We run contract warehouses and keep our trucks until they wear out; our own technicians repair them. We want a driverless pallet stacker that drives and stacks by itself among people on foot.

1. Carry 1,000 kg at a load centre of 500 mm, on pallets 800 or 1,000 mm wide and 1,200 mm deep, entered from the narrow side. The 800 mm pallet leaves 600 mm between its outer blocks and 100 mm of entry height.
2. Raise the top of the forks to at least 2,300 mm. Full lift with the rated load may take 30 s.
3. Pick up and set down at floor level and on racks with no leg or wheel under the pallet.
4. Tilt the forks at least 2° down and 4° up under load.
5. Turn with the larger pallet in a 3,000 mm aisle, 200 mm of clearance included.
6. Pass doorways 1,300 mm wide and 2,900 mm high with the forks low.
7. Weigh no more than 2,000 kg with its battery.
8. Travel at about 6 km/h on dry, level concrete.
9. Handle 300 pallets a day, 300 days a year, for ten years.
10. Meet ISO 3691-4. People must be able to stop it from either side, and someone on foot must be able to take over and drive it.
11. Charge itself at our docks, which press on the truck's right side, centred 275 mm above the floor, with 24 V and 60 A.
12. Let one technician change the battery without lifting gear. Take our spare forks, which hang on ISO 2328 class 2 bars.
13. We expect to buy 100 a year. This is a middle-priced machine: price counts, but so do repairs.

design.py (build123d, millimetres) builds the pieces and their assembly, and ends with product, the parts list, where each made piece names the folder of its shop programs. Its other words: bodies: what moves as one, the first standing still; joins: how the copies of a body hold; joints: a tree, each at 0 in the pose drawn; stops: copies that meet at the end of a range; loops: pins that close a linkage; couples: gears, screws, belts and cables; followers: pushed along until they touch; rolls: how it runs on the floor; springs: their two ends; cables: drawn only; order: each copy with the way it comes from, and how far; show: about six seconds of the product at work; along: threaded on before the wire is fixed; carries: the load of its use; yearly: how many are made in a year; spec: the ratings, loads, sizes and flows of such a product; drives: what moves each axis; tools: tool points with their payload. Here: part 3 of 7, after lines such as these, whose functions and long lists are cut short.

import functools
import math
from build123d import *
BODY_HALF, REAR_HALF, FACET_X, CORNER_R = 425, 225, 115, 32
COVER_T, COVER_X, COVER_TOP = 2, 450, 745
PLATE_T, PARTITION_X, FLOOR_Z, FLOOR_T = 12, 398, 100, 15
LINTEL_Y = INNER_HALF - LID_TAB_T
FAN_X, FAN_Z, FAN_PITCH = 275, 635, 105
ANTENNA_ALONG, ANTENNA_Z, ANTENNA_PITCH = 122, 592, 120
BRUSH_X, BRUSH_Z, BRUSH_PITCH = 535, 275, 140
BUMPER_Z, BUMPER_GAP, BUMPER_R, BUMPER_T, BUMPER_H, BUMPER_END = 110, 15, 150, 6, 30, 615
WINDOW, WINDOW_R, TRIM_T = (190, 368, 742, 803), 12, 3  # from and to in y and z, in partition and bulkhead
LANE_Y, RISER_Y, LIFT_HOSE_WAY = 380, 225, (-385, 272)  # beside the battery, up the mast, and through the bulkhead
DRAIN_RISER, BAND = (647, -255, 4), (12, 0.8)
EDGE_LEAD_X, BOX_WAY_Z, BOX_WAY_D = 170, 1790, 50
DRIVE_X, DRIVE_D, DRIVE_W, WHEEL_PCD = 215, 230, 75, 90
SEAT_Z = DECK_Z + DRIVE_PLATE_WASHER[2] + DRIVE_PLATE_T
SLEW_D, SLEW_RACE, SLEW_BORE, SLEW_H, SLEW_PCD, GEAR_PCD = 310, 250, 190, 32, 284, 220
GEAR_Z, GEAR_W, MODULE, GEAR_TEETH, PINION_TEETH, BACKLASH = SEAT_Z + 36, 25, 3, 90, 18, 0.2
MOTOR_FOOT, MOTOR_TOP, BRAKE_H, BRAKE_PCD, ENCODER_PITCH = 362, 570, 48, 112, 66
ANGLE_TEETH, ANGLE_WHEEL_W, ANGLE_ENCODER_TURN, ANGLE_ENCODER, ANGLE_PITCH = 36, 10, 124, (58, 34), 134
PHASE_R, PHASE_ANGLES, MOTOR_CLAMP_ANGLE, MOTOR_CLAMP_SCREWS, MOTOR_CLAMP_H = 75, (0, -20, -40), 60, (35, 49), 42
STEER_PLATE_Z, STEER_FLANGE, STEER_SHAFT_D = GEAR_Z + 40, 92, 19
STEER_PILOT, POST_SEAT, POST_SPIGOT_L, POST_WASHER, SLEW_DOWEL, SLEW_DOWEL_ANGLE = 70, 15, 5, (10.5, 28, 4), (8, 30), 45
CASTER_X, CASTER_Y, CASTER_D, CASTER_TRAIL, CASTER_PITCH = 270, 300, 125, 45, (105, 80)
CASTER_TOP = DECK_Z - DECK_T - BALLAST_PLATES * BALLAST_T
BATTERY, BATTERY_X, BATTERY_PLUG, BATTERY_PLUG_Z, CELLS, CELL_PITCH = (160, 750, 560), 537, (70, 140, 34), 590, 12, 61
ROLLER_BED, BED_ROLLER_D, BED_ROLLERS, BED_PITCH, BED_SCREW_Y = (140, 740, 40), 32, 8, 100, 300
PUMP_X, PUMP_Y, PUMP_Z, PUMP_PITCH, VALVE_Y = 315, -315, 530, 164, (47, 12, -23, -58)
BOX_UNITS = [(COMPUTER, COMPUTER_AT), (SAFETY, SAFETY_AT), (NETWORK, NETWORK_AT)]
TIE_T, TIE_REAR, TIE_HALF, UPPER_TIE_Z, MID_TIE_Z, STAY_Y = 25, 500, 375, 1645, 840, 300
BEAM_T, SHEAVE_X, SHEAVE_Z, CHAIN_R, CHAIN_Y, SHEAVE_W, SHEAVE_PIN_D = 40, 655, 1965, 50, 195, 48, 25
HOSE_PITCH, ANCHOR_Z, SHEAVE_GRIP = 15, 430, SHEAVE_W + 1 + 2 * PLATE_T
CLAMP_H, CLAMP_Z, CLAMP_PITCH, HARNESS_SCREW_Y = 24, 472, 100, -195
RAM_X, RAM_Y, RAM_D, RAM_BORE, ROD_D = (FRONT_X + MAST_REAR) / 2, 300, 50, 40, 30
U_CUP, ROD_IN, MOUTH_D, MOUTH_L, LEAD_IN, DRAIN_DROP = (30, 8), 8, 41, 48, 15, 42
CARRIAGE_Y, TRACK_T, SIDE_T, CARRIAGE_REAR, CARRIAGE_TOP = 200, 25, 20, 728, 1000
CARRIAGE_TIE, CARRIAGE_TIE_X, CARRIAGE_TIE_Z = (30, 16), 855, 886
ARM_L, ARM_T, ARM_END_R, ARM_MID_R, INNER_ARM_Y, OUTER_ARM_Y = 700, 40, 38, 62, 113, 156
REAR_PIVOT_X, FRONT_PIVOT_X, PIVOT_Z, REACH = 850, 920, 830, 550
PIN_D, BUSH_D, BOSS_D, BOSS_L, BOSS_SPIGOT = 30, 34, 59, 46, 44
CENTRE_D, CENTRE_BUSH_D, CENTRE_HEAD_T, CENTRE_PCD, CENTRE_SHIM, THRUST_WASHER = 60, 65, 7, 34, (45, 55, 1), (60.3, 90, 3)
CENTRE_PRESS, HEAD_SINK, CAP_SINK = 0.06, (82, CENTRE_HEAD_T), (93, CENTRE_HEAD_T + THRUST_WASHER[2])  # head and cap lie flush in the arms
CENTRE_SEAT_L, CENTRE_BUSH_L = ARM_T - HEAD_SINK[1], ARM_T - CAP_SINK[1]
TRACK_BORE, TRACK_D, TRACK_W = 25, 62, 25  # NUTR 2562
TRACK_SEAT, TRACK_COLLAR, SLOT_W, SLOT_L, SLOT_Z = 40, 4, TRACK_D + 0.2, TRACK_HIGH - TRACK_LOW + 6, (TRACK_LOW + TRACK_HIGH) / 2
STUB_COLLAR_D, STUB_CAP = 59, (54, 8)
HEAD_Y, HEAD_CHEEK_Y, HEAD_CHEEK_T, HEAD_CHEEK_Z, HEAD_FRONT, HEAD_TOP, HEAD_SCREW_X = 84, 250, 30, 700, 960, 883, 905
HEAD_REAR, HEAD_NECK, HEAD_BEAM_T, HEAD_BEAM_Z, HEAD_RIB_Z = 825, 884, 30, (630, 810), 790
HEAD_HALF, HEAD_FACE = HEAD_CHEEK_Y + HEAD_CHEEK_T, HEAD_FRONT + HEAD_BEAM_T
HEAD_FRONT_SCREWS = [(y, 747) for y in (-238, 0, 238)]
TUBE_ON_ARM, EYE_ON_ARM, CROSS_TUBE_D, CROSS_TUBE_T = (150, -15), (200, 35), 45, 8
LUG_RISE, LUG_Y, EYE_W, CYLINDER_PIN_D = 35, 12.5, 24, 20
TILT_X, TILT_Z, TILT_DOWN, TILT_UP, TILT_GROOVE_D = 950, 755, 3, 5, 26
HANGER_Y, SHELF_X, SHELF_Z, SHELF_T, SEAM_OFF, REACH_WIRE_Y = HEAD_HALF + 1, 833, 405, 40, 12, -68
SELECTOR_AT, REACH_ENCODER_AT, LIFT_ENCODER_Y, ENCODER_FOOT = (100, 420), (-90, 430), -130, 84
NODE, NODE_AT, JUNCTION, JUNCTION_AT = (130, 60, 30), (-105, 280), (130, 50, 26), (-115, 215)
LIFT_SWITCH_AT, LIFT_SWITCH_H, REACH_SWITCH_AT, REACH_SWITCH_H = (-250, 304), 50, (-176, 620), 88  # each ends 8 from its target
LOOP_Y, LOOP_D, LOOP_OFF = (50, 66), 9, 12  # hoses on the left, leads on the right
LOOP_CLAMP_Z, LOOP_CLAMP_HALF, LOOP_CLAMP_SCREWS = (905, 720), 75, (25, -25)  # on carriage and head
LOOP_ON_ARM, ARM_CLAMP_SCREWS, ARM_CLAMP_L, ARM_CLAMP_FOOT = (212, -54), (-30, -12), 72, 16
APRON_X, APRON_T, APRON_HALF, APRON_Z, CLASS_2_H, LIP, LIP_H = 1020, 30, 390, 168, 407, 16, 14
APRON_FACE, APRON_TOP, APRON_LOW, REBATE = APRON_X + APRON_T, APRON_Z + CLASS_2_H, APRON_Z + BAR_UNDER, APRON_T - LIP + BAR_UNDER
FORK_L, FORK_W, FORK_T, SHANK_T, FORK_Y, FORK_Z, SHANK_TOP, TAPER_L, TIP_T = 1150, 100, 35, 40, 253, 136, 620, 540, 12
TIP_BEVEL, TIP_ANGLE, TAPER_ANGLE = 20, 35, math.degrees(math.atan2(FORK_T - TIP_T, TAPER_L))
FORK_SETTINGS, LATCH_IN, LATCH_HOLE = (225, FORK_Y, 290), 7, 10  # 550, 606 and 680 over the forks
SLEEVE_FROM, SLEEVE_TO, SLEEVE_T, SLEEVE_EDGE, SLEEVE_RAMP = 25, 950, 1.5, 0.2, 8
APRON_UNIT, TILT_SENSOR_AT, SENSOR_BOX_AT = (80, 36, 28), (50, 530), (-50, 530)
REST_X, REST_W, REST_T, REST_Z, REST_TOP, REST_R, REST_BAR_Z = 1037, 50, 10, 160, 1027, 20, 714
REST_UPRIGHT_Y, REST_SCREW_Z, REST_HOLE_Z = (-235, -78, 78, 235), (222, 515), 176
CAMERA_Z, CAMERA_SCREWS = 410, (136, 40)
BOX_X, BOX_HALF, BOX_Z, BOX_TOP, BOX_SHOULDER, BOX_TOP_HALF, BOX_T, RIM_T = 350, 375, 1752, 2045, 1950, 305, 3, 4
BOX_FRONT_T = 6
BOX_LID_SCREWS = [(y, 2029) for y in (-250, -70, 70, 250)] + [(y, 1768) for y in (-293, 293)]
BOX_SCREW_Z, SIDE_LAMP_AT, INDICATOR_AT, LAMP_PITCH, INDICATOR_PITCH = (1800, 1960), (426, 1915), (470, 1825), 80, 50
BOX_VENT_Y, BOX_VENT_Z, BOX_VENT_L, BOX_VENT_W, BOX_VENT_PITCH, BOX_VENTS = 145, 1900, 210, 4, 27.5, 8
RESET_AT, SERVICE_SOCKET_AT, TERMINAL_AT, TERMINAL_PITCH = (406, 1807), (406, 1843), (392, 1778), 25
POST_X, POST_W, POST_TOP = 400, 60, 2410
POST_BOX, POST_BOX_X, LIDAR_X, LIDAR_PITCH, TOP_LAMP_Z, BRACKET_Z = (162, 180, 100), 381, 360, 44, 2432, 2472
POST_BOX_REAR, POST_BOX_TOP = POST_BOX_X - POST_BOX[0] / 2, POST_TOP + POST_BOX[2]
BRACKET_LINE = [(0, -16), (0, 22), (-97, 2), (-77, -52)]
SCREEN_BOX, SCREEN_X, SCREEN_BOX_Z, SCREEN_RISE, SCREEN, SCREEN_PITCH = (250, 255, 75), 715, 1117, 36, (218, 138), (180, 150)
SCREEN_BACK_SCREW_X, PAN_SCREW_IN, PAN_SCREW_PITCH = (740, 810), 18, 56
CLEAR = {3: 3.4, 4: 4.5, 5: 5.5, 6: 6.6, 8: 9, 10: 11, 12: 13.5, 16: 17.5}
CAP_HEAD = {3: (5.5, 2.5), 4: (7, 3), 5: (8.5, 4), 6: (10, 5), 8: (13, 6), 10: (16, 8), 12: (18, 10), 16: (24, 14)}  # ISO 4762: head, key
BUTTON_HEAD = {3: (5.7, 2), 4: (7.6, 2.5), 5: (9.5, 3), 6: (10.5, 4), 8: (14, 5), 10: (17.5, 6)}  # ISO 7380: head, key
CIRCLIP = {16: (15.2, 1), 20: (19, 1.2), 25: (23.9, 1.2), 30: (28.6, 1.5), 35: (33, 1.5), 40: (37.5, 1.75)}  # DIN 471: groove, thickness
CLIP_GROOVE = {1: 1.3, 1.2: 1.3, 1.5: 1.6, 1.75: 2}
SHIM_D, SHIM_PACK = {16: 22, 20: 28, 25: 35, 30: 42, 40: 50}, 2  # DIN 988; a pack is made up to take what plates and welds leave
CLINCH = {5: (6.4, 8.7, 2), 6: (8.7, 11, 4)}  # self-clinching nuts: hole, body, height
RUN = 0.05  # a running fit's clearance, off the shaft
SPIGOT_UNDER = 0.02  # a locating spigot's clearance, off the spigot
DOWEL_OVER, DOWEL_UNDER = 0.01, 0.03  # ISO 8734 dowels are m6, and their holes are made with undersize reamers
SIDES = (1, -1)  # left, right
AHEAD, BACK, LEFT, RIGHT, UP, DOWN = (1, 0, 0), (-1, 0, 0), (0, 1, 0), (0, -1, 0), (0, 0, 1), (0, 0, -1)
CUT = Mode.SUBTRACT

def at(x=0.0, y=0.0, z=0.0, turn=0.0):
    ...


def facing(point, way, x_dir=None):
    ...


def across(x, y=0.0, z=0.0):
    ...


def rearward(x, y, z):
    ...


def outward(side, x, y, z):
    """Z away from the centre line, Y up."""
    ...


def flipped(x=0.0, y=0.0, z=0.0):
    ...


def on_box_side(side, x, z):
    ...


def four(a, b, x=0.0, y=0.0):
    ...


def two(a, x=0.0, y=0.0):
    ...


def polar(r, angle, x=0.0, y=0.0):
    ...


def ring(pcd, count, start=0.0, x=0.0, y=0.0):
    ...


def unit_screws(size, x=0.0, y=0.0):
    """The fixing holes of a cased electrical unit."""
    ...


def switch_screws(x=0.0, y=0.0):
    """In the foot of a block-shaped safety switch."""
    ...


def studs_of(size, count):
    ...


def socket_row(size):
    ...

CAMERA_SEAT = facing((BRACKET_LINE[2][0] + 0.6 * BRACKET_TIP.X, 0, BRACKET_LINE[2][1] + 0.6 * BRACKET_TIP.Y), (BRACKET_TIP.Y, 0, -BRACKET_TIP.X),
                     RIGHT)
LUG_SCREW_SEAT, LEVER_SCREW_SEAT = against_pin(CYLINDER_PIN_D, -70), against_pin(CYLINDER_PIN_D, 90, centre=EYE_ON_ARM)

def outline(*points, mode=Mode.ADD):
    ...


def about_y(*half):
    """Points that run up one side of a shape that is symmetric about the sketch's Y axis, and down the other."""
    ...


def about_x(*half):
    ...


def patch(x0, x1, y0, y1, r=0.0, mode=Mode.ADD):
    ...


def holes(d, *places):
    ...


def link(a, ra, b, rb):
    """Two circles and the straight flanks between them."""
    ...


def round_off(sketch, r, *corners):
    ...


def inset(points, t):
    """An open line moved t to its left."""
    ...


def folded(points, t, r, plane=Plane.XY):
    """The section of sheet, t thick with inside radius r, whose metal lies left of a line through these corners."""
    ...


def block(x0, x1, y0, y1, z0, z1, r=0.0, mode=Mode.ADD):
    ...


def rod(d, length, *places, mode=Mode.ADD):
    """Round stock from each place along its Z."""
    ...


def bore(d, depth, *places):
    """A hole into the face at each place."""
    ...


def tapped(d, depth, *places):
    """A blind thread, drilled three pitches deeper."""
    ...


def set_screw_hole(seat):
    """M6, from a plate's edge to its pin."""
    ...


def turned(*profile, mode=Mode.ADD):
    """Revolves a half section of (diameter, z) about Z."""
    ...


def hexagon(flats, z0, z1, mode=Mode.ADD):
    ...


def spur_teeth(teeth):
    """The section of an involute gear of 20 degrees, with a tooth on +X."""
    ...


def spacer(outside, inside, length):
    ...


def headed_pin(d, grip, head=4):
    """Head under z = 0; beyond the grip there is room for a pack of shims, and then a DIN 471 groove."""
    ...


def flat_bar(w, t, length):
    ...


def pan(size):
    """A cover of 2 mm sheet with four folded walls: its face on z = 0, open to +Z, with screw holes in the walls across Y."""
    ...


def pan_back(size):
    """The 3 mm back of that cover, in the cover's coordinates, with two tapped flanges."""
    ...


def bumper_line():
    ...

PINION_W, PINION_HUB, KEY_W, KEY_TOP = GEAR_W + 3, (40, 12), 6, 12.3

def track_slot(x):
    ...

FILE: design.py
def make_carriage_back():
    with BuildPart() as part:
        with BuildSketch():
            patch(-CARRIAGE_Y, CARRIAGE_Y, 190, CARRIAGE_TOP)
            patch(-154, 154, 490, 885, 40, CUT)
            holes(6, *(p for place in (SELECTOR_AT, REACH_ENCODER_AT) for p in two(ENCODER_FOOT, *place)), *two(CLAMP_PITCH, 0, CLAMP_Z))
            holes(6, *((y, LOOP_CLAMP_Z[0]) for y in LOOP_CLAMP_SCREWS), *switch_screws(*REACH_SWITCH_AT))
            holes(5, *unit_screws(NODE, *NODE_AT), *unit_screws(JUNCTION, *JUNCTION_AT))
            holes(70, (0, 400))
        extrude(amount=SIDE_T)
        tapped(6, 14, *(facing((y, CARRIAGE_TOP, SIDE_T / 2), LEFT) for y, _ in two(ENCODER_FOOT, LIFT_ENCODER_Y)))
    return part.part


def make_carriage_tie():
    """Between the sides, close over their bosses: it keeps the overhung pivots from twisting the tracks."""
    return flat_bar(*CARRIAGE_TIE, 2 * CARRIAGE_Y)


def make_chain_lug():
    with BuildPart() as part:
        with BuildSketch() as sketch:
            rear = SHEAVE_X + CHAIN_R - CARRIAGE_REAR
            patch(rear - 22, 0, -28, 28)
            round_off(sketch, 15, (rear - 22, -28), (rear - 22, 28))
            holes(CLEAR[16], (rear, 0))
        extrude(amount=TIE_T)
    return part.part


def make_pivot_boss(inside=PIN_D):
    """Its spigot passes the plate; the shoulder is at z = 0. Each pair is bored in line after welding."""
    spigot, bevel = BOSS_SPIGOT - RUN, (PIN_D + 2 - inside) / 2
    with BuildPart() as part:
        turned((PIN_D + 2, -TRACK_T), (spigot - 2, -TRACK_T), (spigot, 1 - TRACK_T), (spigot, 0), (BOSS_D, 0), (BOSS_D, BOSS_L - 1),
               (BOSS_D - 2, BOSS_L), (PIN_D + 2, BOSS_L), (inside, BOSS_L - bevel), (inside, bevel - TRACK_T))
        bore(8, 18, facing((0, BOSS_D / 2, BOSS_L / 2), LEFT))
    return part.part


def scissor_arm(middle_d, sink, *screws):
    """From the upper pivot along +X to the track roller's stub. It is thick, so that the roller at its side stays square to its track."""
    with BuildPart() as part:
        with BuildSketch():
            for end in (0, ARM_L):
                link((end, 0), ARM_END_R, (ARM_L / 2, 0), ARM_MID_R)
            holes(BUSH_D, (0, 0))
            holes(middle_d, (ARM_L / 2, 0))
            holes(TRACK_SEAT, (ARM_L, 0))
        extrude(amount=ARM_T)
        bore(*sink, at(ARM_L / 2, 0, ARM_T))
        for screw in screws:
            tapped(6, 19, at(*screw, ARM_T))
    return part.part


def make_inner_arm():
    return scissor_arm(CENTRE_D, HEAD_SINK, *((LOOP_ON_ARM[0], s * ahead) for s in SIDES for ahead in ARM_CLAMP_SCREWS))


def make_outer_arm():
    return scissor_arm(CENTRE_BUSH_D, CAP_SINK)


def make_cross_tube():
    with BuildPart() as part:
        with BuildSketch():
            Circle(CROSS_TUBE_D / 2)
            Circle(CROSS_TUBE_D / 2 - CROSS_TUBE_T, mode=CUT)
        extrude(amount=2 * INNER_ARM_Y)
    return part.part


def make_arm_lever():
    with BuildPart() as part:
        with BuildSketch():
            link(TUBE_ON_ARM, 36, EYE_ON_ARM, 24)
            holes(CROSS_TUBE_D + 0.4, TUBE_ON_ARM)
            holes(CYLINDER_PIN_D, EYE_ON_ARM)
        extrude(amount=PLATE_T)
        set_screw_hole(LEVER_SCREW_SEAT)
    return part.part


CENTRE_GRIP = CENTRE_SEAT_L + CENTRE_BUSH_L + 2 * THRUST_WASHER[2] + 0.1


def make_centre_pin():
    """Pressed through the inner arm up to its head. It carries 34 kN at full reach; cap and thrust washers keep the two arms parallel."""
    seat, shank, end = CENTRE_D + CENTRE_PRESS, CENTRE_D - RUN, CENTRE_GRIP - CENTRE_SHIM[2]
    with BuildPart() as part:
        turned((0, -CENTRE_HEAD_T), (77, -CENTRE_HEAD_T), (79, 1 - CENTRE_HEAD_T), (79, 0), (seat, 0), (seat, CENTRE_SEAT_L - 2),
               (shank, CENTRE_SEAT_L - 1), (shank, end - 1), (shank - 2, end), (0, end))
        tapped(8, 20, *(at(*p, end) for p in ring(CENTRE_PCD, 4, 45)))
    return part.part


def make_centre_cap():
    with BuildPart() as part:
        turned((0, 0), (88, 0), (89, 0.5), (89, CENTRE_HEAD_T - 2), (85, CENTRE_HEAD_T), (0, CENTRE_HEAD_T))
        with Locations(*(at(*p, CENTRE_HEAD_T) for p in ring(CENTRE_PCD, 4, 45))):
            CounterSinkHole(CLEAR[8] / 2, 9.1, CENTRE_HEAD_T, 90)
    return part.part


TRACK_GRIP = TRACK_COLLAR + TRACK_W + 0.1


def make_track_stub():
    """Its seat is pressed into the arm, over z = 0, and a screw draws its collar onto the arm with 70 kN; the roller runs beyond the collar."""
    (root, clip), seat, shank = CIRCLIP[TRACK_BORE], TRACK_SEAT + 0.05, TRACK_BORE - SPIGOT_UNDER
    collar, groove, far, end = -TRACK_COLLAR, -TRACK_GRIP, -TRACK_GRIP - CLIP_GROOVE[clip], ARM_T - 1
    with BuildPart() as part:
        turned((0, end), (seat - 2, end), (seat, end - 1.5), (seat, 0), (STUB_COLLAR_D, 0), (STUB_COLLAR_D, collar + 1), (46, collar + 0.5),
               (46, collar), (shank + 1.6, collar), (shank, collar - 0.8), (shank, groove), (root, groove), (root, far), (shank, far),
               (shank, far - 1.4), (shank - 1, far - 1.9), (0, far - 1.9))
        tapped(16, 25, at(z=end))
    return part.part


def make_stub_cap():
    return spacer(STUB_CAP[0], CLEAR[16], STUB_CAP[1])


PIVOT_GRIP, CYLINDER_GRIP = TRACK_T + BOSS_L + 1 + ARM_T, 2 * (LUG_Y + PLATE_T)


def make_pivot_pin():
    return headed_pin(PIN_D, PIVOT_GRIP, 3)


def make_cylinder_pin():
    return headed_pin(CYLINDER_PIN_D, CYLINDER_GRIP)


def make_cylinder_lug():
    """About its pin; its foot lies at -X."""
    with BuildPart() as part:
        with BuildSketch():
            link((0, 0), 22, (-LUG_RISE - 10, 0), 30)
            patch(-100, -LUG_RISE, -40, 40, mode=CUT)
            holes(CYLINDER_PIN_D, (0, 0))
        extrude(amount=PLATE_T)
        set_screw_hole(LUG_SCREW_SEAT)
    return part.part


def make_head_side():
    """Deepest at the shelf, where the track roller bends it most."""
    top = PIVOT_Z + 40
    with BuildPart() as part:
        with BuildSketch() as sketch:
            corners = [(868, 85), (980, 85), (HEAD_FACE, 330), (HEAD_FACE, HEAD_BEAM_Z[0]), (HEAD_FRONT, HEAD_BEAM_Z[0]), (HEAD_FRONT, top),
                       (HEAD_NECK, top), (HEAD_NECK, 600), (HEAD_REAR, 490), (HEAD_REAR, 350)]
            outline(*corners)
            round_off(sketch, 36, *corners[5:7])
            round_off(sketch, 20, *corners[:2])
            round_off(sketch, 60, *corners[7:])
            track_slot(FRONT_PIVOT_X)
            holes(BOSS_SPIGOT, (FRONT_PIVOT_X, PIVOT_Z))
            patch(905, 939, 640, 770, 16, CUT)
        extrude(amount=TRACK_T)
    return part.part


HEAD_LINE = [(HEAD_FACE, HEAD_CHEEK_Z), (HEAD_FACE, 814), (934, HEAD_TOP), (894, HEAD_TOP)]


def make_head_cheek():
    with BuildPart() as part:
        with BuildSketch() as sketch:
            outline(*HEAD_LINE[:3], (885, HEAD_TOP), (885, 760), (920, HEAD_CHEEK_Z))
            round_off(sketch, 5, *HEAD_LINE[1:3])
            holes(PIN_D, (TILT_X, TILT_Z))
        extrude(amount=HEAD_CHEEK_T)
        tapped(6, 14, facing((HEAD_SCREW_X, HEAD_TOP, HEAD_CHEEK_T / 2), LEFT))
        bore(8, TILT_Z - HEAD_CHEEK_Z - PIN_D / 2 + 1, facing((TILT_X, HEAD_CHEEK_Z, HEAD_CHEEK_T / 2), RIGHT))
    return part.part


def make_head_beam():
    low, top = HEAD_BEAM_Z
    with BuildPart() as part:
        with BuildSketch():
            outline(*about_y((HEAD_Y + TRACK_T + 20, low), (HEAD_CHEEK_Y, HEAD_CHEEK_Z), (HEAD_CHEEK_Y, top)))
            holes(6, *((y, LOOP_CLAMP_Z[1]) for y in LOOP_CLAMP_SCREWS), *HEAD_FRONT_SCREWS)
        extrude(amount=HEAD_BEAM_T)
    return part.part


def make_head_rib():
    """The beam's flange between the sides, close under their bosses."""
    with BuildPart() as part:
        with BuildSketch():
            patch(HEAD_NECK, HEAD_FRONT, -HEAD_Y, HEAD_Y)
        extrude(amount=PLATE_T)
    return part.part


def make_head_shelf():
    """Its seams end clear of the tracks. It is cut away for the reach cylinder behind, and for rollers, hoses and a lead at each side."""
    rear, front = (FRONT_PIVOT_X + s * (TRACK_D / 2 + SEAM_OFF) for s in (-1, 1))
    with BuildPart() as part:
        with BuildSketch() as sketch:
            bays = [(front, 42), (919, 42), (919, HEAD_Y - 9), (rear + 9, HEAD_Y - 9)]
            outline(*about_x((HEAD_FACE, HEAD_Y), (front, HEAD_Y), *bays, (rear, HEAD_Y), (SHELF_X, HEAD_Y), (SHELF_X, 46), (860, 42), (881, 13)))
            round_off(sketch, 8, *about_x(*bays))
            round_off(sketch, 25, *about_x((860, 42), (881, 13)))
        extrude(amount=SHELF_T)
        tapped(6, 14, rearward(SHELF_X, REACH_WIRE_Y, SHELF_T / 2))
    return part.part


def make_head_cover():
    with BuildPart() as part:
        extrude(folded(inset(HEAD_LINE, -COVER_T), COVER_T, COVER_T, Plane.XZ), HEAD_HALF, both=True)
        bore(CLEAR[6], COVER_T, *(at(HEAD_SCREW_X, s * (HEAD_HALF - HEAD_CHEEK_T / 2), HEAD_TOP + COVER_T) for s in SIDES))
        bore(CLEAR[6], COVER_T, *(across(HEAD_FACE + COVER_T, *p) for p in HEAD_FRONT_SCREWS))
    return part.part


def make_tilt_pin():
    """It enters the head's cheek at z = 0; a set screw stands in its groove."""
    shank, under, end = PIN_D - RUN, -SIDE_T - 2, HEAD_CHEEK_T - 0.5
    near, far = (HEAD_CHEEK_T / 2 + s * 4.2 for s in (-1, 1))
    with BuildPart() as part:
        turned((0, under - 7), (50, under - 7), (54, under - 5), (54, under), (shank, under), (shank, near), (TILT_GROOVE_D, near),
               (TILT_GROOVE_D, far), (shank, far), (shank, end - 1), (shank - 2, end), (0, end))
    return part.part


# ---- Fork carriage, forks and backrest
def make_apron():
    """Both edges and the rebates behind them are milled in one set-up. The tip of each fork's latch screw stands in a hole of the top lip."""
    with BuildPart() as part:
        with BuildSketch():
            patch(-APRON_HALF, APRON_HALF, APRON_LOW, APRON_TOP)
            for s in SIDES:
                patch(*sorted((s * 86, s * 270)), 280, 504, 20, CUT)
            holes(6, *four(*CAMERA_SCREWS, 0, CAMERA_Z))
            holes(5, *(p for place in (TILT_SENSOR_AT, SENSOR_BOX_AT) for p in unit_screws(APRON_UNIT, *place)))
            holes(16, (0, CAMERA_Z - 40))
        extrude(amount=APRON_T)
        for low in (APRON_LOW, APRON_TOP - LIP_H):
            block(-APRON_HALF, APRON_HALF, low, low + LIP_H, 0, REBATE, mode=CUT)
        bore(LATCH_HOLE, LIP_H, *(facing((s * y, APRON_TOP, REBATE + LATCH_IN), LEFT) for s in SIDES for y in FORK_SETTINGS))
        tapped(12, 24, *(facing((s * APRON_HALF, z, REST_X - APRON_X), (s, 0, 0)) for s in SIDES for z in REST_SCREW_Z))
    return part.part


def make_tilt_hanger():
    with BuildPart() as part:
        with BuildSketch():
            link((TILT_X, TILT_Z), 35, (APRON_X - 38, 540), 36)
            outline((APRON_X - 74, 540), (APRON_X - 25, 220), (APRON_X, 220), (APRON_X, 540))
            holes(BUSH_D, (TILT_X, TILT_Z))
        extrude(amount=SIDE_T)
    return part.part


def sleeve_blank():
    """In the fork's coordinates; its walls end 1 above the blade's underside, and follow the taper."""
    line = [(-SLEEVE_T, 1 - FORK_T), (-SLEEVE_T, SLEEVE_T), (FORK_W + SLEEVE_T, SLEEVE_T), (FORK_W + SLEEVE_T, 1 - FORK_T)]
    with BuildPart() as part:
        extrude(folded(line[::-1], SLEEVE_T, SLEEVE_T, Plane((SLEEVE_FROM, 0, 0), x_dir=UP, z_dir=BACK)), SLEEVE_TO - SLEEVE_FROM, dir=AHEAD)
        split(bisect_by=Plane((FORK_L - TAPER_L, 1 - FORK_T, 0), z_dir=(*polar(1, 90 + TAPER_ANGLE), 0)))
    return part.part


def make_fork_sleeve():
    """Its nose is ground to a ramp on top and at both sides, so that a pallet slides on."""
    ramp = [(SLEEVE_TO, SLEEVE_EDGE), (SLEEVE_TO, 5), polar(30, 180 - SLEEVE_RAMP, SLEEVE_TO, SLEEVE_EDGE)]
    with BuildPart() as part:
        add(sleeve_blank())
        for plane in (Plane.XY, Plane((0, 0, FORK_W), AHEAD, RIGHT), Plane((0, 0, 0), AHEAD, LEFT)):
            with BuildSketch(plane):
                outline(*ramp)
            extrude(amount=FORK_W + 5, both=True, mode=CUT)
    return part.part

def make_backrest_frame():
    half = APRON_HALF + REST_T
    with BuildPart() as part:
        extrude(folded(about_y((half, REST_Z), (half, REST_TOP)), REST_T, REST_R - REST_T / 2), REST_W / 2, both=True)
        bore(CLEAR[12], REST_T, *(facing((s * half, z, 0), (s, 0, 0)) for s in SIDES for z in REST_SCREW_Z))
        bore(CLEAR[8], REST_T, *(facing((s * half, REST_HOLE_Z, 0), (s, 0, 0)) for s in SIDES))
    return part.part


def make_backrest_bar():
    return flat_bar(REST_W, 8, 2 * APRON_HALF)


def make_backrest_upright():
    return flat_bar(8, 35, REST_TOP - REST_T - REST_BAR_Z - 4)


# ---- Head box, post and screen
def box_line(inside=0.0, floor=0.0):
    return inset(about_y((BOX_HALF, BOX_Z + floor), (BOX_HALF, BOX_SHOULDER), (BOX_TOP_HALF, BOX_TOP)), inside)


def box_plate(sketch, inside, floor):
    line = box_line(inside, floor)
    outline(*line)
    round_off(sketch, 2 * BOX_T + 0.5 - inside, *line[1:-1])


def make_box_shell():
    with BuildPart() as part:
        extrude(folded(box_line(), BOX_T, BOX_T, Plane.YZ.offset(BOX_X + COVER_T)), TIE_REAR - BOX_X - COVER_T, dir=AHEAD)
        bore(40, BOX_T, at(POST_X, 0, BOX_TOP))
        for s in SIDES:
            lamp, indicator = outward(s, SIDE_LAMP_AT[0], BOX_HALF, SIDE_LAMP_AT[1]), outward(s, INDICATOR_AT[0], BOX_HALF, INDICATOR_AT[1])
            bore(CLEAR[5], BOX_T, *(lamp * at(*p) for p in two(LAMP_PITCH)), *(indicator * at(0, k * INDICATOR_PITCH / 2) for k in SIDES))
            bore(10, BOX_T, lamp, indicator)
        bore(22.5, BOX_T, *(on_box_side(-1, *p) for p in (RESET_AT, SERVICE_SOCKET_AT)))  # 22 mm units, IEC 60947-5-1
        bore(CLEAR[4], BOX_T, *(on_box_side(1, *p) for p in two(TERMINAL_PITCH, *TERMINAL_AT)))
    return part.part


def make_box_floor():
    with BuildPart() as part:
        with BuildSketch():
            patch(BOX_X + COVER_T, TIE_REAR, BOX_T - BOX_HALF, BOX_HALF - BOX_T)
        extrude(amount=BOX_T)
    return part.part


def make_box_front():
    with BuildPart() as part:
        with BuildSketch() as sketch:
            box_plate(sketch, BOX_T, BOX_T)
            holes(CLEAR[6], *((s * STAY_Y, z) for s in SIDES for z in BOX_SCREW_Z))
            holes(5, *(p for size, place in BOX_UNITS for p in unit_screws(size, *place)))
            holes(BOX_WAY_D, *((s * RISER_Y, BOX_WAY_Z) for s in SIDES))
        extrude(amount=BOX_FRONT_T)
    return part.part


def make_box_rim():
    with BuildPart() as part:
        with BuildSketch() as sketch:
            box_plate(sketch, BOX_T, BOX_T)
            outline(*box_line(28, 28), mode=CUT)
            holes(4, *BOX_LID_SCREWS)
        extrude(amount=RIM_T)
    return part.part


def make_box_lid():
    with BuildPart() as part:
        with BuildSketch() as sketch:
            box_plate(sketch, 0, 0)
            holes(CLEAR[4], *BOX_LID_SCREWS)
            with Locations((0, BOX_VENT_Z)), GridLocations(2 * BOX_VENT_Y, BOX_VENT_PITCH, 2, BOX_VENTS):
                SlotOverall(BOX_VENT_L, BOX_VENT_W, mode=CUT)
        extrude(amount=COVER_T)
    return part.part


def make_post():
    with BuildPart() as part:
        with BuildSketch():
            RectangleRounded(POST_W, POST_W, 2 * BOX_T)
            RectangleRounded(POST_W - 2 * BOX_T, POST_W - 2 * BOX_T, BOX_T, mode=CUT)
        extrude(amount=POST_TOP - BOX_TOP)
    return part.part


def make_post_floor():
    with BuildPart() as part:
        pan_back(POST_BOX)
        bore(40, BOX_T, at(POST_X - POST_BOX_X, 0, POST_BOX[2]))
    return part.part


def make_post_box():
    rear = lambda y, z: rearward(-POST_BOX[0] / 2, y, POST_BOX_TOP - z)
    with BuildPart() as part:
        pan(POST_BOX)
        bore(CLEAR[5], COVER_T, *(flipped(LIDAR_X - POST_BOX_X, y) for y, _ in two(LIDAR_PITCH)),
             *(rear(y, z) for y, _ in two(LAMP_PITCH) for z in (TOP_LAMP_Z, BRACKET_Z)))
        bore(12, COVER_T, flipped(LIDAR_X - POST_BOX_X), rear(0, TOP_LAMP_Z), rear(0, BRACKET_Z))
    return part.part


def make_camera_bracket():
    with BuildPart() as part:
        extrude(folded(BRACKET_LINE, BOX_T, BOX_T, Plane.XZ), 52, both=True)
        bore(CLINCH[5][0], BOX_T, *(across(0, y) for y, _ in two(LAMP_PITCH)))
        bore(12, BOX_T, across(0), CAMERA_SEAT)
        bore(CLEAR[5], BOX_T, *(CAMERA_SEAT * at(*p) for p in two(LIDAR_PITCH)))
    return part.part


def make_screen_back():
    with BuildPart() as part:
        pan_back(SCREEN_BOX)
        bore(CLEAR[6], BOX_T, *(at(SCREEN_X - x, 0, SCREEN_BOX[2]) for x in SCREEN_BACK_SCREW_X))
        bore(24, BOX_T, at(95, 0, SCREEN_BOX[2]))
    return part.part


def make_screen_box():
    with BuildPart() as part:
        pan(SCREEN_BOX)
        block(-SCREEN[0] / 2, SCREEN[0] / 2, SCREEN_RISE - SCREEN[1] / 2, SCREEN_RISE + SCREEN[1] / 2, 0, COVER_T, 2, CUT)
        bore(CLEAR[3], COVER_T, *(flipped(*p) for p in four(*SCREEN_PITCH, 0, SCREEN_RISE)))
    return part.part


# ---- Standard parts
@functools.cache
def cap_screw(d, length):
    head, key = CAP_HEAD[d]
    with BuildPart() as part:
        turned((0, -length), (d - 1, -length), (d, 0.5 - length), (d, 0), (head, 0), (head, 0.9 * d), (head - 0.2 * d, d), (0, d))
        hexagon(key, 0.45 * d, d, CUT)
    return part.part


@functools.cache
def button_screw(d, length):
    (head, key), high = BUTTON_HEAD[d], 0.55 * d
    with BuildPart() as part:
        turned((0, -length), (d - 1, -length), (d, 0.5 - length), (d, 0), (head, 0), (head, 0.15 * high), (0.9 * head, 0.4 * high),
               (0.7 * head, 0.75 * high), (0.45 * head, high), (0, high))
        hexagon(key * 0.95, 0.35 * high, high, CUT)
    return part.part


@functools.cache
def hex_bolt(d, length, flats, high):
    with BuildPart() as part:
        turned((0, -length), (d - 1, -length), (d, 0.5 - length), (d, 0), (0, 0))
        hexagon(flats, 0, high)
    return part.part


@functools.cache
def sunk_screw(d, length):
    with BuildPart() as part:
        turned((0, -length), (d - 1, -length), (d, 0.5 - length), (d, -0.62 * d), (2.24 * d, 0), (0, 0))
        hexagon(BUTTON_HEAD[d][1], -0.4 * d, 0, CUT)
    return part.part


@functools.cache
def set_screw(d, length):
    with BuildPart() as part:
        turned((0, -length), (d - 1.2, -length), (d, 0.6 - length), (d, 0), (0, 0))
        hexagon(d / 2, -0.4 * length, 0, CUT)
    return part.part


@functools.cache
def nut(d, flats, high):
    with BuildPart() as part:
        hexagon(flats, 0, high)
        rod(d, high, at(), mode=CUT)
    return part.part


@functools.cache
def clinch_nut(d):
    hole, body, high = CLINCH[d]
    with BuildPart() as part:
        turned((d, -0.9), (hole, -0.9), (hole, 0), (body, 0), (body, high), (d, high))
    return part.part


@functools.cache
def sleeve(inside, outside, length):
    """A bush, a washer or one ring of a bearing."""
    with BuildPart() as part:
        turned((inside + 0.6, 0), (outside - 0.6, 0), (outside, 0.3), (outside, length - 0.3), (outside - 0.6, length), (inside + 0.6, length),
               (inside, length - 0.3), (inside, 0.3))
    return part.part


@functools.cache
def dowel(d, length):
    with BuildPart() as part:
        turned((0, 0), (0.8 * d, 0), (d + DOWEL_OVER, 0.1 * d), (d + DOWEL_OVER, length - 0.1 * d), (0.8 * d, length), (0, length))
    return part.part


@functools.cache
def circlip(inside, outside, t, lug_d):
    """Its two lugs for the pliers lie on the circle lug_d."""
    lugs = [polar(lug_d / 2, s * 18) for s in SIDES]
    with BuildPart() as part:
        with BuildSketch():
            Circle(outside / 2)
            Circle(inside / 2, mode=CUT)
            with Locations(*lugs):
                Circle((outside - inside) / 2 - 0.4)
            holes(2, *lugs)
            patch(0, outside, -0.04 * outside, 0.04 * outside, mode=CUT)
        extrude(amount=t)
    return part.part


def shaft_clip(d):
    outside = round(1.1 * d + 3, 1)
    return circlip(CIRCLIP[d][0], outside, CIRCLIP[d][1], outside + 1)


def shim_pack(d):
    return sleeve(d + 0.1, SHIM_D[d], SHIM_PACK)


def make_piston_seal():
    """A U-cup with its lips down, towards the oil."""
    root, half = U_CUP[0], U_CUP[1] / 2
    with BuildPart() as part:
        turned((root, -half), (root + 3, -half), (root + 4, 0), (RAM_BORE - 4, 0), (RAM_BORE - 2.4, -half), (MOUTH_D, -half),
               (RAM_BORE - 0.3, 1), (RAM_BORE - 0.3, half), (root, half))
    return part.part


def grommet(hole, wall, *ways):
    """In a wall from z = 0 up, with a way (x, y, diameter) for each cable."""
    lip = hole + min(3, hole / 8)
    with BuildPart() as part:
        turned((0, -1.5), (lip, -1.5), (lip, 0), (hole, 0), (hole, wall), (hole + 3, wall), (hole + 3, wall + 1.5), (0, wall + 1.5))
        for x, y, d in ways:
            rod(d, wall + 3, at(x, y, -1.5), mode=CUT)
    return part.part


def edge_trim(wall):
    """Lines a window in a wall from z = 0 up."""
    half_w, half_h = (WINDOW[1] - WINDOW[0]) / 2, (WINDOW[3] - WINDOW[2]) / 2
    with BuildPart() as part:
        for grow, z0, z1, mode in ((0.8, -1.5, 0, Mode.ADD), (0, 0, wall, Mode.ADD), (1.5, wall, wall + 1.5, Mode.ADD), (-TRIM_T, -2, wall + 2, CUT)):
            block(-half_w - grow, half_w + grow, -half_h - grow, half_h + grow, z0, z1, WINDOW_R + grow, mode)
    return part.part


def make_guide_band():
    with BuildPart() as part:
        add(sleeve(37, RAM_BORE - RUN, 10))
        block(0, RAM_BORE, -1, 1, 0, 10, mode=CUT)
    return part.part


HOSE_WAYS = [(k * HOSE_PITCH, 11 if k else 9) for k in (-1, 0, 1)]


def make_tie_clamp():
    with BuildPart() as part:
        block(-16, 16, -CLAMP_PITCH / 2 - 10, CLAMP_PITCH / 2 + 10, 0, CLAMP_H, 4)
        for y, d in [*HOSE_WAYS, *((y, CLEAR[6]) for y, _ in two(CLAMP_PITCH))]:
            rod(d, CLAMP_H, at(0, y), mode=CUT)
    return part.part


def edge_clamp(y0, y1, deep, ways, screws):
    """Stands out along Z from its face; the cables (x, z, diameter) run along Y."""
    with BuildPart() as part:
        block(y0, y1, -CLAMP_H / 2, CLAMP_H / 2, 0, deep, 3)
        for x, z, d in ways:
            rod(d, CLAMP_H, facing((x, -CLAMP_H / 2, z), LEFT), mode=CUT)
        bore(CLEAR[6], deep, *(at(x, 0, deep) for x in screws))
        bore(11, 8, *(at(x, 0, deep) for x in screws))
    return part.part


def make_arm_clamp():
    """On a foot, it stands off the inner arm as far as the hoses."""
    across_arm, foot = LOOP_ON_ARM[1], ARM_CLAMP_FOOT
    with BuildPart() as part:
        block(across_arm - 10, across_arm + 14, -CLAMP_H / 2, CLAMP_H / 2, 0, ARM_CLAMP_L, 3)
        block(across_arm, -4, -CLAMP_H / 2, CLAMP_H / 2, 0, foot, 3)
        bore(LOOP_D, CLAMP_H, *(facing((across_arm, CLAMP_H / 2, INNER_ARM_Y - y), LEFT) for y in LOOP_Y))
        bore(CLEAR[6], foot, *(at(x, 0, foot) for x in ARM_CLAMP_SCREWS))
    return part.part


def make_clip_band():
    """About a ram's axis: round the barrel and, toward -Y, through the slot of a clip."""
    with BuildPart() as part:
        for wall, mode in ((BAND[1], Mode.ADD), (0, CUT)):
            with BuildSketch():
                link((0, 0), RAM_D / 2 + wall, (0, -18), 14 + wall)
            extrude(amount=BAND[0], mode=mode)
    return part.part


def ram_clip(side, ways):
    """About a ram's axis: a split block with ways (x, y, diameter), a saddle, and a slot for the band that straps it to the barrel."""
    ways = [(x - RAM_X, y - side * RAM_Y, d) for x, y, d in ways]
    xs, reach = [x for x, _, _ in ways], max(abs(y) + d / 2 for _, y, d in ways) + 3
    band = at(z=(CLAMP_H - BAND[0]) / 2, turn=90 - 90 * side) * make_clip_band()
    with BuildPart() as part:
        block(min(xs) - 9, 12, *sorted((-side * reach, -side * 16)), 0, CLAMP_H, 3)
        add(band, mode=CUT)
        for x, y, d in [(0, 0, RAM_D), *ways]:
            rod(d, CLAMP_H, at(x, y), mode=CUT)
    return part.part


# ---- Bought units: wheels and drive
def tyre(d, seat, width):
    with BuildPart() as part:
        turned((seat, -width / 2), (d, -width / 2), (d, width / 2), (seat, width / 2))
        fillet(part.edges().filter_by(GeomType.CIRCLE).group_by(SortBy.RADIUS)[-1], 6)
    return part.part


def make_slewing_outer():
    """Its outside is its centring diameter, h8: it is pushed against the two dowels, as into a vee, and screwed down."""
    with BuildPart() as part:
        turned((SLEW_RACE + 0.2, 0), (SLEW_D, 0), (SLEW_D, SLEW_H), (SLEW_RACE + 0.2, SLEW_H), (SLEW_RACE + 0.2, 22.1), (SLEW_RACE + 10.2, 17),
               (SLEW_RACE + 0.2, 11.9))
        bore(CLEAR[10], SLEW_H, *(at(*p, SLEW_H) for p in ring(SLEW_PCD, 8, 22.5)))
        bore(18, 11, *(at(*p, SLEW_H) for p in ring(SLEW_PCD, 8, 22.5)))
    return part.part


def make_slewing_inner():
    top = GEAR_Z - SEAT_Z
    with BuildPart() as part:
        turned((SLEW_BORE, 2), (SLEW_RACE, 2), (SLEW_RACE, 12), (SLEW_RACE + 10, 17), (SLEW_RACE, 22), (SLEW_RACE, top), (SLEW_BORE, top))
        bore(CLEAR[10], top, *(at(*p, top) for p in ring(GEAR_PCD, 8)))
    return part.part


def make_drive_gearbox():
    """About the steering axis, from the floor. Helical stage in the disc, spiral bevel stage beside the wheel."""
    with BuildPart() as part:
        turned((0, 250), (220, 250), (246, 266), (246, SEAT_Z + 2), (SLEW_BORE - 0.1, SEAT_Z + 2), (SLEW_BORE - 0.1, MOTOR_FOOT), (0, MOTOR_FOOT))
        with BuildSketch(Plane.XZ.offset(-44)):
            link((0, DRIVE_D / 2), 80, (0, 222), 52)
        extrude(amount=-60)
        rod(120, 8, facing((0, 104, DRIVE_D / 2), LEFT))
        rod(60, 56, facing((0, 44, DRIVE_D / 2), LEFT), mode=CUT)
        rod(72, 16, facing((0, 70, DRIVE_D / 2), LEFT), mode=CUT)
        tapped(10, 25, *(at(*p, SEAT_Z + 2) for p in ring(GEAR_PCD, 8)))
    return part.part


def make_drive_hub():
    """Z points away from the gearbox; z = 0 is the middle of the wheel."""
    with BuildPart() as part:
        turned((0, -99.9), (59.9, -99.9), (59.9, -85.9), (71.8, -85.9), (71.8, -70.1), (59.9, -70.1), (59.9, -30), (120, -30), (120, -10),
               (49.9, -10), (49.9, 3), (0, 3))
        bore(10, 20, *(at(*p, -10) for p in ring(WHEEL_PCD, 5)))
    return part.part


def make_drive_wheel():
    half = DRIVE_W / 2
    with BuildPart() as part:
        turned((50, -10), (146, -10), (156, -half), (180, -half), (180, half), (156, half), (146, 5), (50, 5))
        bore(CLEAR[10], 15, *(at(*p, 5) for p in ring(WHEEL_PCD, 5)))
    return part.part


PHASE_STUDS = [polar(PHASE_R, a) for a in PHASE_ANGLES]
MOTOR_CLAMP_TAPS = [polar(r, MOTOR_CLAMP_ANGLE) for r in MOTOR_CLAMP_SCREWS]


def make_drive_motor():
    foot = MOTOR_FOOT
    with BuildPart() as part:
        turned((0, foot), (184, foot), (184, foot + 24), (160, foot + 24), (160, MOTOR_TOP - 26), (172, MOTOR_TOP - 26), (172, MOTOR_TOP),
               (0, MOTOR_TOP))
        with BuildSketch(Plane.XY.offset(foot + 24)):
            with PolarLocations(82, 20):
                Rectangle(8, 5)
        extrude(amount=MOTOR_TOP - foot - 50)
        rod(14, 12, *(at(*p, MOTOR_TOP) for p in PHASE_STUDS))
        tapped(6, 15, *(at(*p, MOTOR_TOP) for p in ring(BRAKE_PCD, 3)))
    return part.part


def make_drive_brake():
    with BuildPart() as part:
        turned((0, 0), (128, 0), (128, 8), (120, 8), (120, 16), (128, 16), (128, BRAKE_H), (0, BRAKE_H))
        bore(CLEAR[6], BRAKE_H, *(at(*p, BRAKE_H) for p in ring(BRAKE_PCD, 3)))
        tapped(5, 10, *(at(*p, BRAKE_H) for p in two(ENCODER_PITCH)))
        tapped(6, 14, *(at(*p, BRAKE_H) for p in MOTOR_CLAMP_TAPS))
    return part.part


def eared_can(d, high, pitch, shaft=0):
    """An encoder with two fixing ears."""
    with BuildPart() as part:
        with BuildSketch():
            SlotCenterToCenter(pitch, 14)
            holes(CLEAR[5], *two(pitch))
        extrude(amount=4)
        rod(d, high, at())
        if shaft:
            rod(shaft, high, at(), mode=CUT)
    return part.part


def make_angle_encoder():
    with BuildPart() as part:
        add(eared_can(*ANGLE_ENCODER, ANGLE_PITCH))
        rod(10.1, ANGLE_ENCODER[1], at(z=7.9), mode=CUT)
        rod(20.2, 6.2, at(z=15.9), mode=CUT)
    return part.part


def make_angle_wheel():
    """The encoder's shaft with its measuring gear, which runs in the ring gear."""
    low = GEAR_Z - SEAT_Z + 5
    with BuildPart() as part:
        turned((0, 8), (10, 8), (10, 16), (20, 16), (20, 22), (10, 22), (10, low), (0, low))
        extrude(spur_teeth(ANGLE_TEETH).moved(at(z=low)), ANGLE_WHEEL_W)
    return part.part


def make_steering_motor():
    with BuildPart() as part:
        block(-55, 55, -55, 55, 0, 10, 8)
        turned((0, -6), (STEER_PILOT - SPIGOT_UNDER, -6), (STEER_PILOT - SPIGOT_UNDER, 10), (80, 10), (80, 98), (0, 98))
        block(-31, 31, -31, 31, 98, 205, 6)
        rod(56, 28, at(z=205))
        rod(STEER_SHAFT_D + 0.1, 46, at(z=-6), mode=CUT)
        rod(30, 12, at(z=12), mode=CUT)
        bore(CLEAR[6], 10, *(at(*p, 10) for p in four(STEER_FLANGE, STEER_FLANGE)))
    return part.part


def make_steering_shaft():
    """With its key, from the pinion's lower face."""
    seat = STEER_PLATE_Z + PLATE_T - GEAR_Z + 1
    with BuildPart() as part:
        rod(STEER_SHAFT_D - 0.04, seat + 39.9, at())
        rod(29.8, 11.8, at(z=seat + 12.1))
        block(5, KEY_TOP - 0.3, 0.05 - KEY_W / 2, KEY_W / 2 - 0.05, 4, 36)
    return part.part


def threaded_sensor(d, below, above):
    with BuildPart() as part:
        turned((0, -below), (d, -below), (d, above), (d - 3, above), (d - 3, above + 12), (0, above + 12))
    return part.part


def make_caster_plate():
    with BuildPart() as part:
        block(-68, 68, -55, 55, -8, 0, 10)
        turned((0, -8), (76, -8), (76, -16), (30, -16), (30, -28), (42, -28), (42, -34), (0, -34))
        bore(CLEAR[12], 8, *(at(*p) for p in four(*CASTER_PITCH)))
    return part.part


def make_caster_fork():
    """Hangs from its plate's top face; the block behind the swivel is its rubber spring."""
    axle = (-CASTER_TRAIL, CASTER_D / 2 - CASTER_TOP)
    with BuildPart() as part:
        turned((30.2, -16.1), (76, -16.1), (76, -42), (0, -42), (0, -34.1), (42.2, -34.1), (42.2, -27.9), (30.2, -27.9))
        block(-72, -30, -24, 24, -46, -24, 6)
        with BuildSketch(Plane.XZ.offset(25.2), Plane.XZ.offset(-30.2)):
            link((0, -52), 20, axle, 16)
        extrude(amount=5)
        rod(20, 60, facing((axle[0], -30, axle[1]), LEFT))
    return part.part


def make_caster_wheel():
    return tyre(CASTER_D, 20.1, 50)


def make_safety_edge():
    start = bumper_line()
    with BuildPart() as part:
        with BuildLine(Plane.XY.offset(BUMPER_Z)) as path:
            FilletPolyline(*start, radius=BUMPER_R)
        with BuildSketch(Plane((*start[0], BUMPER_Z), x_dir=LEFT, z_dir=AHEAD)) as sketch:
            patch(BUMPER_T / 2, 30, -17, 17)
            round_off(sketch, 16, (30, -17), (30, 17))
        sweep(path=path.line)
    return part.part


# ---- Bought units: supply, hydraulics and controls
def make_battery():
    """Twelve cells in a row; the hole in each end takes the hook that draws it out."""
    l, w, h = BATTERY
    with BuildPart() as part:
        block(-l / 2, l / 2, -w / 2, w / 2, 0, h, 5)
        block(4 - l / 2, l / 2 - 4, 4 - w / 2, w / 2 - 4, h - 24, h, mode=CUT)
        for y in ((k - (CELLS - 1) / 2) * CELL_PITCH for k in range(CELLS)):
            block(-73, 73, y - 28, y + 28, h - 24, h - 18, 4)
            block(-50, 50, y - 8, y + 8, h - 18, h - 8, 7)
        bore(14, 5, *(outward(s, 0, w / 2, h - 12) for s in SIDES))
    return part.part


def make_roller_bed():
    l, w, h = ROLLER_BED
    with BuildPart() as part:
        block(-l / 2, l / 2, -w / 2, w / 2, 0, h - 6)
        block(4 - l / 2, l / 2 - 4, -w / 2, w / 2, 4, h, mode=CUT)
        for y in ((k - (BED_ROLLERS - 1) / 2) * BED_PITCH for k in range(BED_ROLLERS)):
            rod(10, l, across(-l / 2, y, h - BED_ROLLER_D / 2))
            rod(BED_ROLLER_D, l - 12, across(6 - l / 2, y, h - BED_ROLLER_D / 2))
        bore(CLEAR[8], 4, *(at(0, s * BED_SCREW_Y, 4) for s in SIDES))
    return part.part


def make_door_magnet():
    high = BODY_HALF - COVER_T - LINTEL_Y
    with BuildPart() as part:
        turned((0, -10), (5, -10), (6, -9.5), (6, 0), (25, 0), (25, high), (0, high))
    return part.part


def make_battery_plug():
    """350 A two-pole plug, mated, on the battery's end right behind the door."""
    l, w, h = BATTERY_PLUG
    with BuildPart() as part:
        block(-l / 2, l / 2, -w / 2, w / 2, 0, h, 4)
        block(-l / 2, l / 2, -1, 1, h - 4, h, mode=CUT)
    return part.part


PUMP_PORTS = (-36, 0, 36)


def make_pump_manifold():
    """Gear pump and relief; a normally closed lift valve, a check and a proportional lowering valve for the rams; a 4/3 valve for reach and tilt."""
    with BuildPart() as part:
        block(-60, PARTITION_X - PUMP_X - 8, -71, 60, -30, 30)
        block(PARTITION_X - PUMP_X - 8, PARTITION_X - PUMP_X, -95, 95, -25, 25)
        rod(34, 55, *(rearward(-60, y, 0) for y in VALVE_Y))
        rod(18, 14, *(facing((x, 60, 0), LEFT) for x in PUMP_PORTS))
        bore(CLEAR[10], 8, *(rearward(PARTITION_X - PUMP_X - 8, y, 0) for y, _ in two(PUMP_PITCH)))
    return part.part


def make_pump_motor():
    with BuildPart() as part:
        turned((0, 30), (118, 30), (118, 44), (112, 44), (112, 160), (118, 160), (118, 178), (100, 186), (0, 186))
        rod(14, 12, *(at(*p, 186) for p in two(44)))
    return part.part


def make_oil_tank():
    """5.7 L; the cylinders draw 3.3 L."""
    with BuildPart() as part:
        block(-108, 74, -98, 98, -204, -30, 22)
        block(-105, 71, -95, 95, -201, -33, 19, CUT)
        rod(24, 14, at(-85, 78, -30))
    return part.part


def cased_unit(size, studs=0):
    """A cased electrical unit on a base plate, with power studs or a row of keyed sockets."""
    l, w, h = size
    with BuildPart() as part:
        block(-l / 2, l / 2, -w / 2, w / 2, 0, 4, 4)
        block(14 - l / 2, l / 2 - 14, -w / 2, w / 2, 4, h - 10, 4)
        if studs:
            rod(12, 10, *(at(*p, h - 10) for p in studs_of(size, studs)))
        if w >= 50 and studs != 2:
            block(20 - l / 2, l / 2 - 20, socket_row(size) - 8, socket_row(size) + 8, h - 10, h, 2)
        bore(CLEAR[5], 4, *(at(*p, 4) for p in unit_screws(size)))
    return part.part


def make_horn():
    with BuildPart() as part:
        with BuildSketch():
            link((0, 0), 10, (0, -55), 14)
            holes(CLEAR[6], (0, 0))
        extrude(amount=4)
        rod(44, 12, at(0, -55, 4))
        rod(76, 16, at(0, -55, 16))
    return part.part


def make_fan():
    with BuildPart() as part:
        block(-60, 60, -60, 60, -25, 0, 6)
        rod(114, 25, at(z=-25), mode=CUT)
        rod(42, 22, at(z=-25))
        block(-59, 59, -2, 2, -25, -22)
        block(-2, 2, -59, 59, -25, -22)
        with Locations(*(at(turn=k * 360 / 7) * Location((37, 0, -12), (28, 0, 0)) for k in range(7))):
            Box(36, 26, 1.2)
        bore(4, 25, *(at(*p) for p in four(FAN_PITCH, FAN_PITCH)))
    return part.part


def make_fan_guard():
    with BuildPart() as part:
        with BuildSketch():
            for r in range(60, 8, -7):
                Circle(r)
                Circle(r - 1.6, mode=CUT)
            for a in (45, -45):
                Rectangle(FAN_PITCH * math.sqrt(2), 3, rotation=a)
            with Locations(*four(FAN_PITCH, FAN_PITCH)):
                Circle(4.5)
            holes(CLEAR[4], *four(FAN_PITCH, FAN_PITCH))
        extrude(amount=2)
    return part.part


def make_stop_button():
    with BuildPart() as part:
        turned((0, -46), (20, -46), (20, -16), (22, -16), (22, 0), (30, 0), (30, 10), (22, 12), (22, 16), (38, 18), (38, 25), (30, 29), (0, 30))
    return part.part


def make_key_switch():
    with BuildPart() as part:
        turned((0, -40), (20, -40), (20, -16), (22, -16), (22, 0), (30, 0), (30, 5), (20, 8), (0, 8))
        block(-10, 10, -1.5, 1.5, 8, 26, 1)
    return part.part


def panel_unit(*head):
    """A 22 mm unit with this head."""
    with BuildPart() as part:
        turned((0, -26), (20, -26), (20, -16), (22, -16), (22, 0), *head)
    return part.part


def make_reset_button():
    return panel_unit((25, 0), (23, 2), (18, 2), (18, 1), (0, 1))


def make_service_socket():
    return panel_unit((30, 0), (30, 3), (28, 3), (28, 10), (26, 11), (0, 11))


def make_box_terminal():
    with BuildPart() as part:
        block(-22, 22, -11, 11, 0, 24, 2)
        tapped(4, 7, *(flipped(*p) for p in two(TERMINAL_PITCH)))
    return part.part


def make_gauge():
    with BuildPart() as part:
        turned((0, -40), (50, -40), (50, -16), (52, -16), (52, 0), (60, 0), (58, 4), (50, 4), (50, 2), (0, 2))
    return part.part


def make_brush_bar():
    with BuildPart() as part:
        block(-58, 58, -13, 13, 0, 2)
        block(-58, 58, -11, 11, 2, 6)
    return part.part


BRUSH_BAR, BRUSH_BARS = make_brush_bar(), [at(0, s * 19, 14) for s in SIDES]


def make_brush_plate():
    with BuildPart() as part:
        block(-82, 82, -45, 45, 0, 20, 4)
        with Locations(*BRUSH_BARS):
            add(BRUSH_BAR, mode=CUT)
        bore(CLEAR[6], 20, *(at(*p, 20) for p in two(BRUSH_PITCH)))
        bore(12, 8, *(at(*p, 20) for p in two(BRUSH_PITCH)))
    return part.part


def make_antenna():
    with BuildPart() as part:
        block(-25, 25, -80, 80, 0, 8, 6)
        block(-68, 68, -112, 112, 8, 24, 6)
        tapped(5, 11, *(flipped(0, s * ANTENNA_PITCH / 2) for s in SIDES))
    return part.part


def make_scanner():
    with BuildPart() as part:
        block(-30, 30, -30, 30, -42, 0, 8)
        turned((0, -76), (48, -76), (56, -42), (0, -42))
        tapped(5, 9, *(at(*p) for p in two(44)))
    return part.part
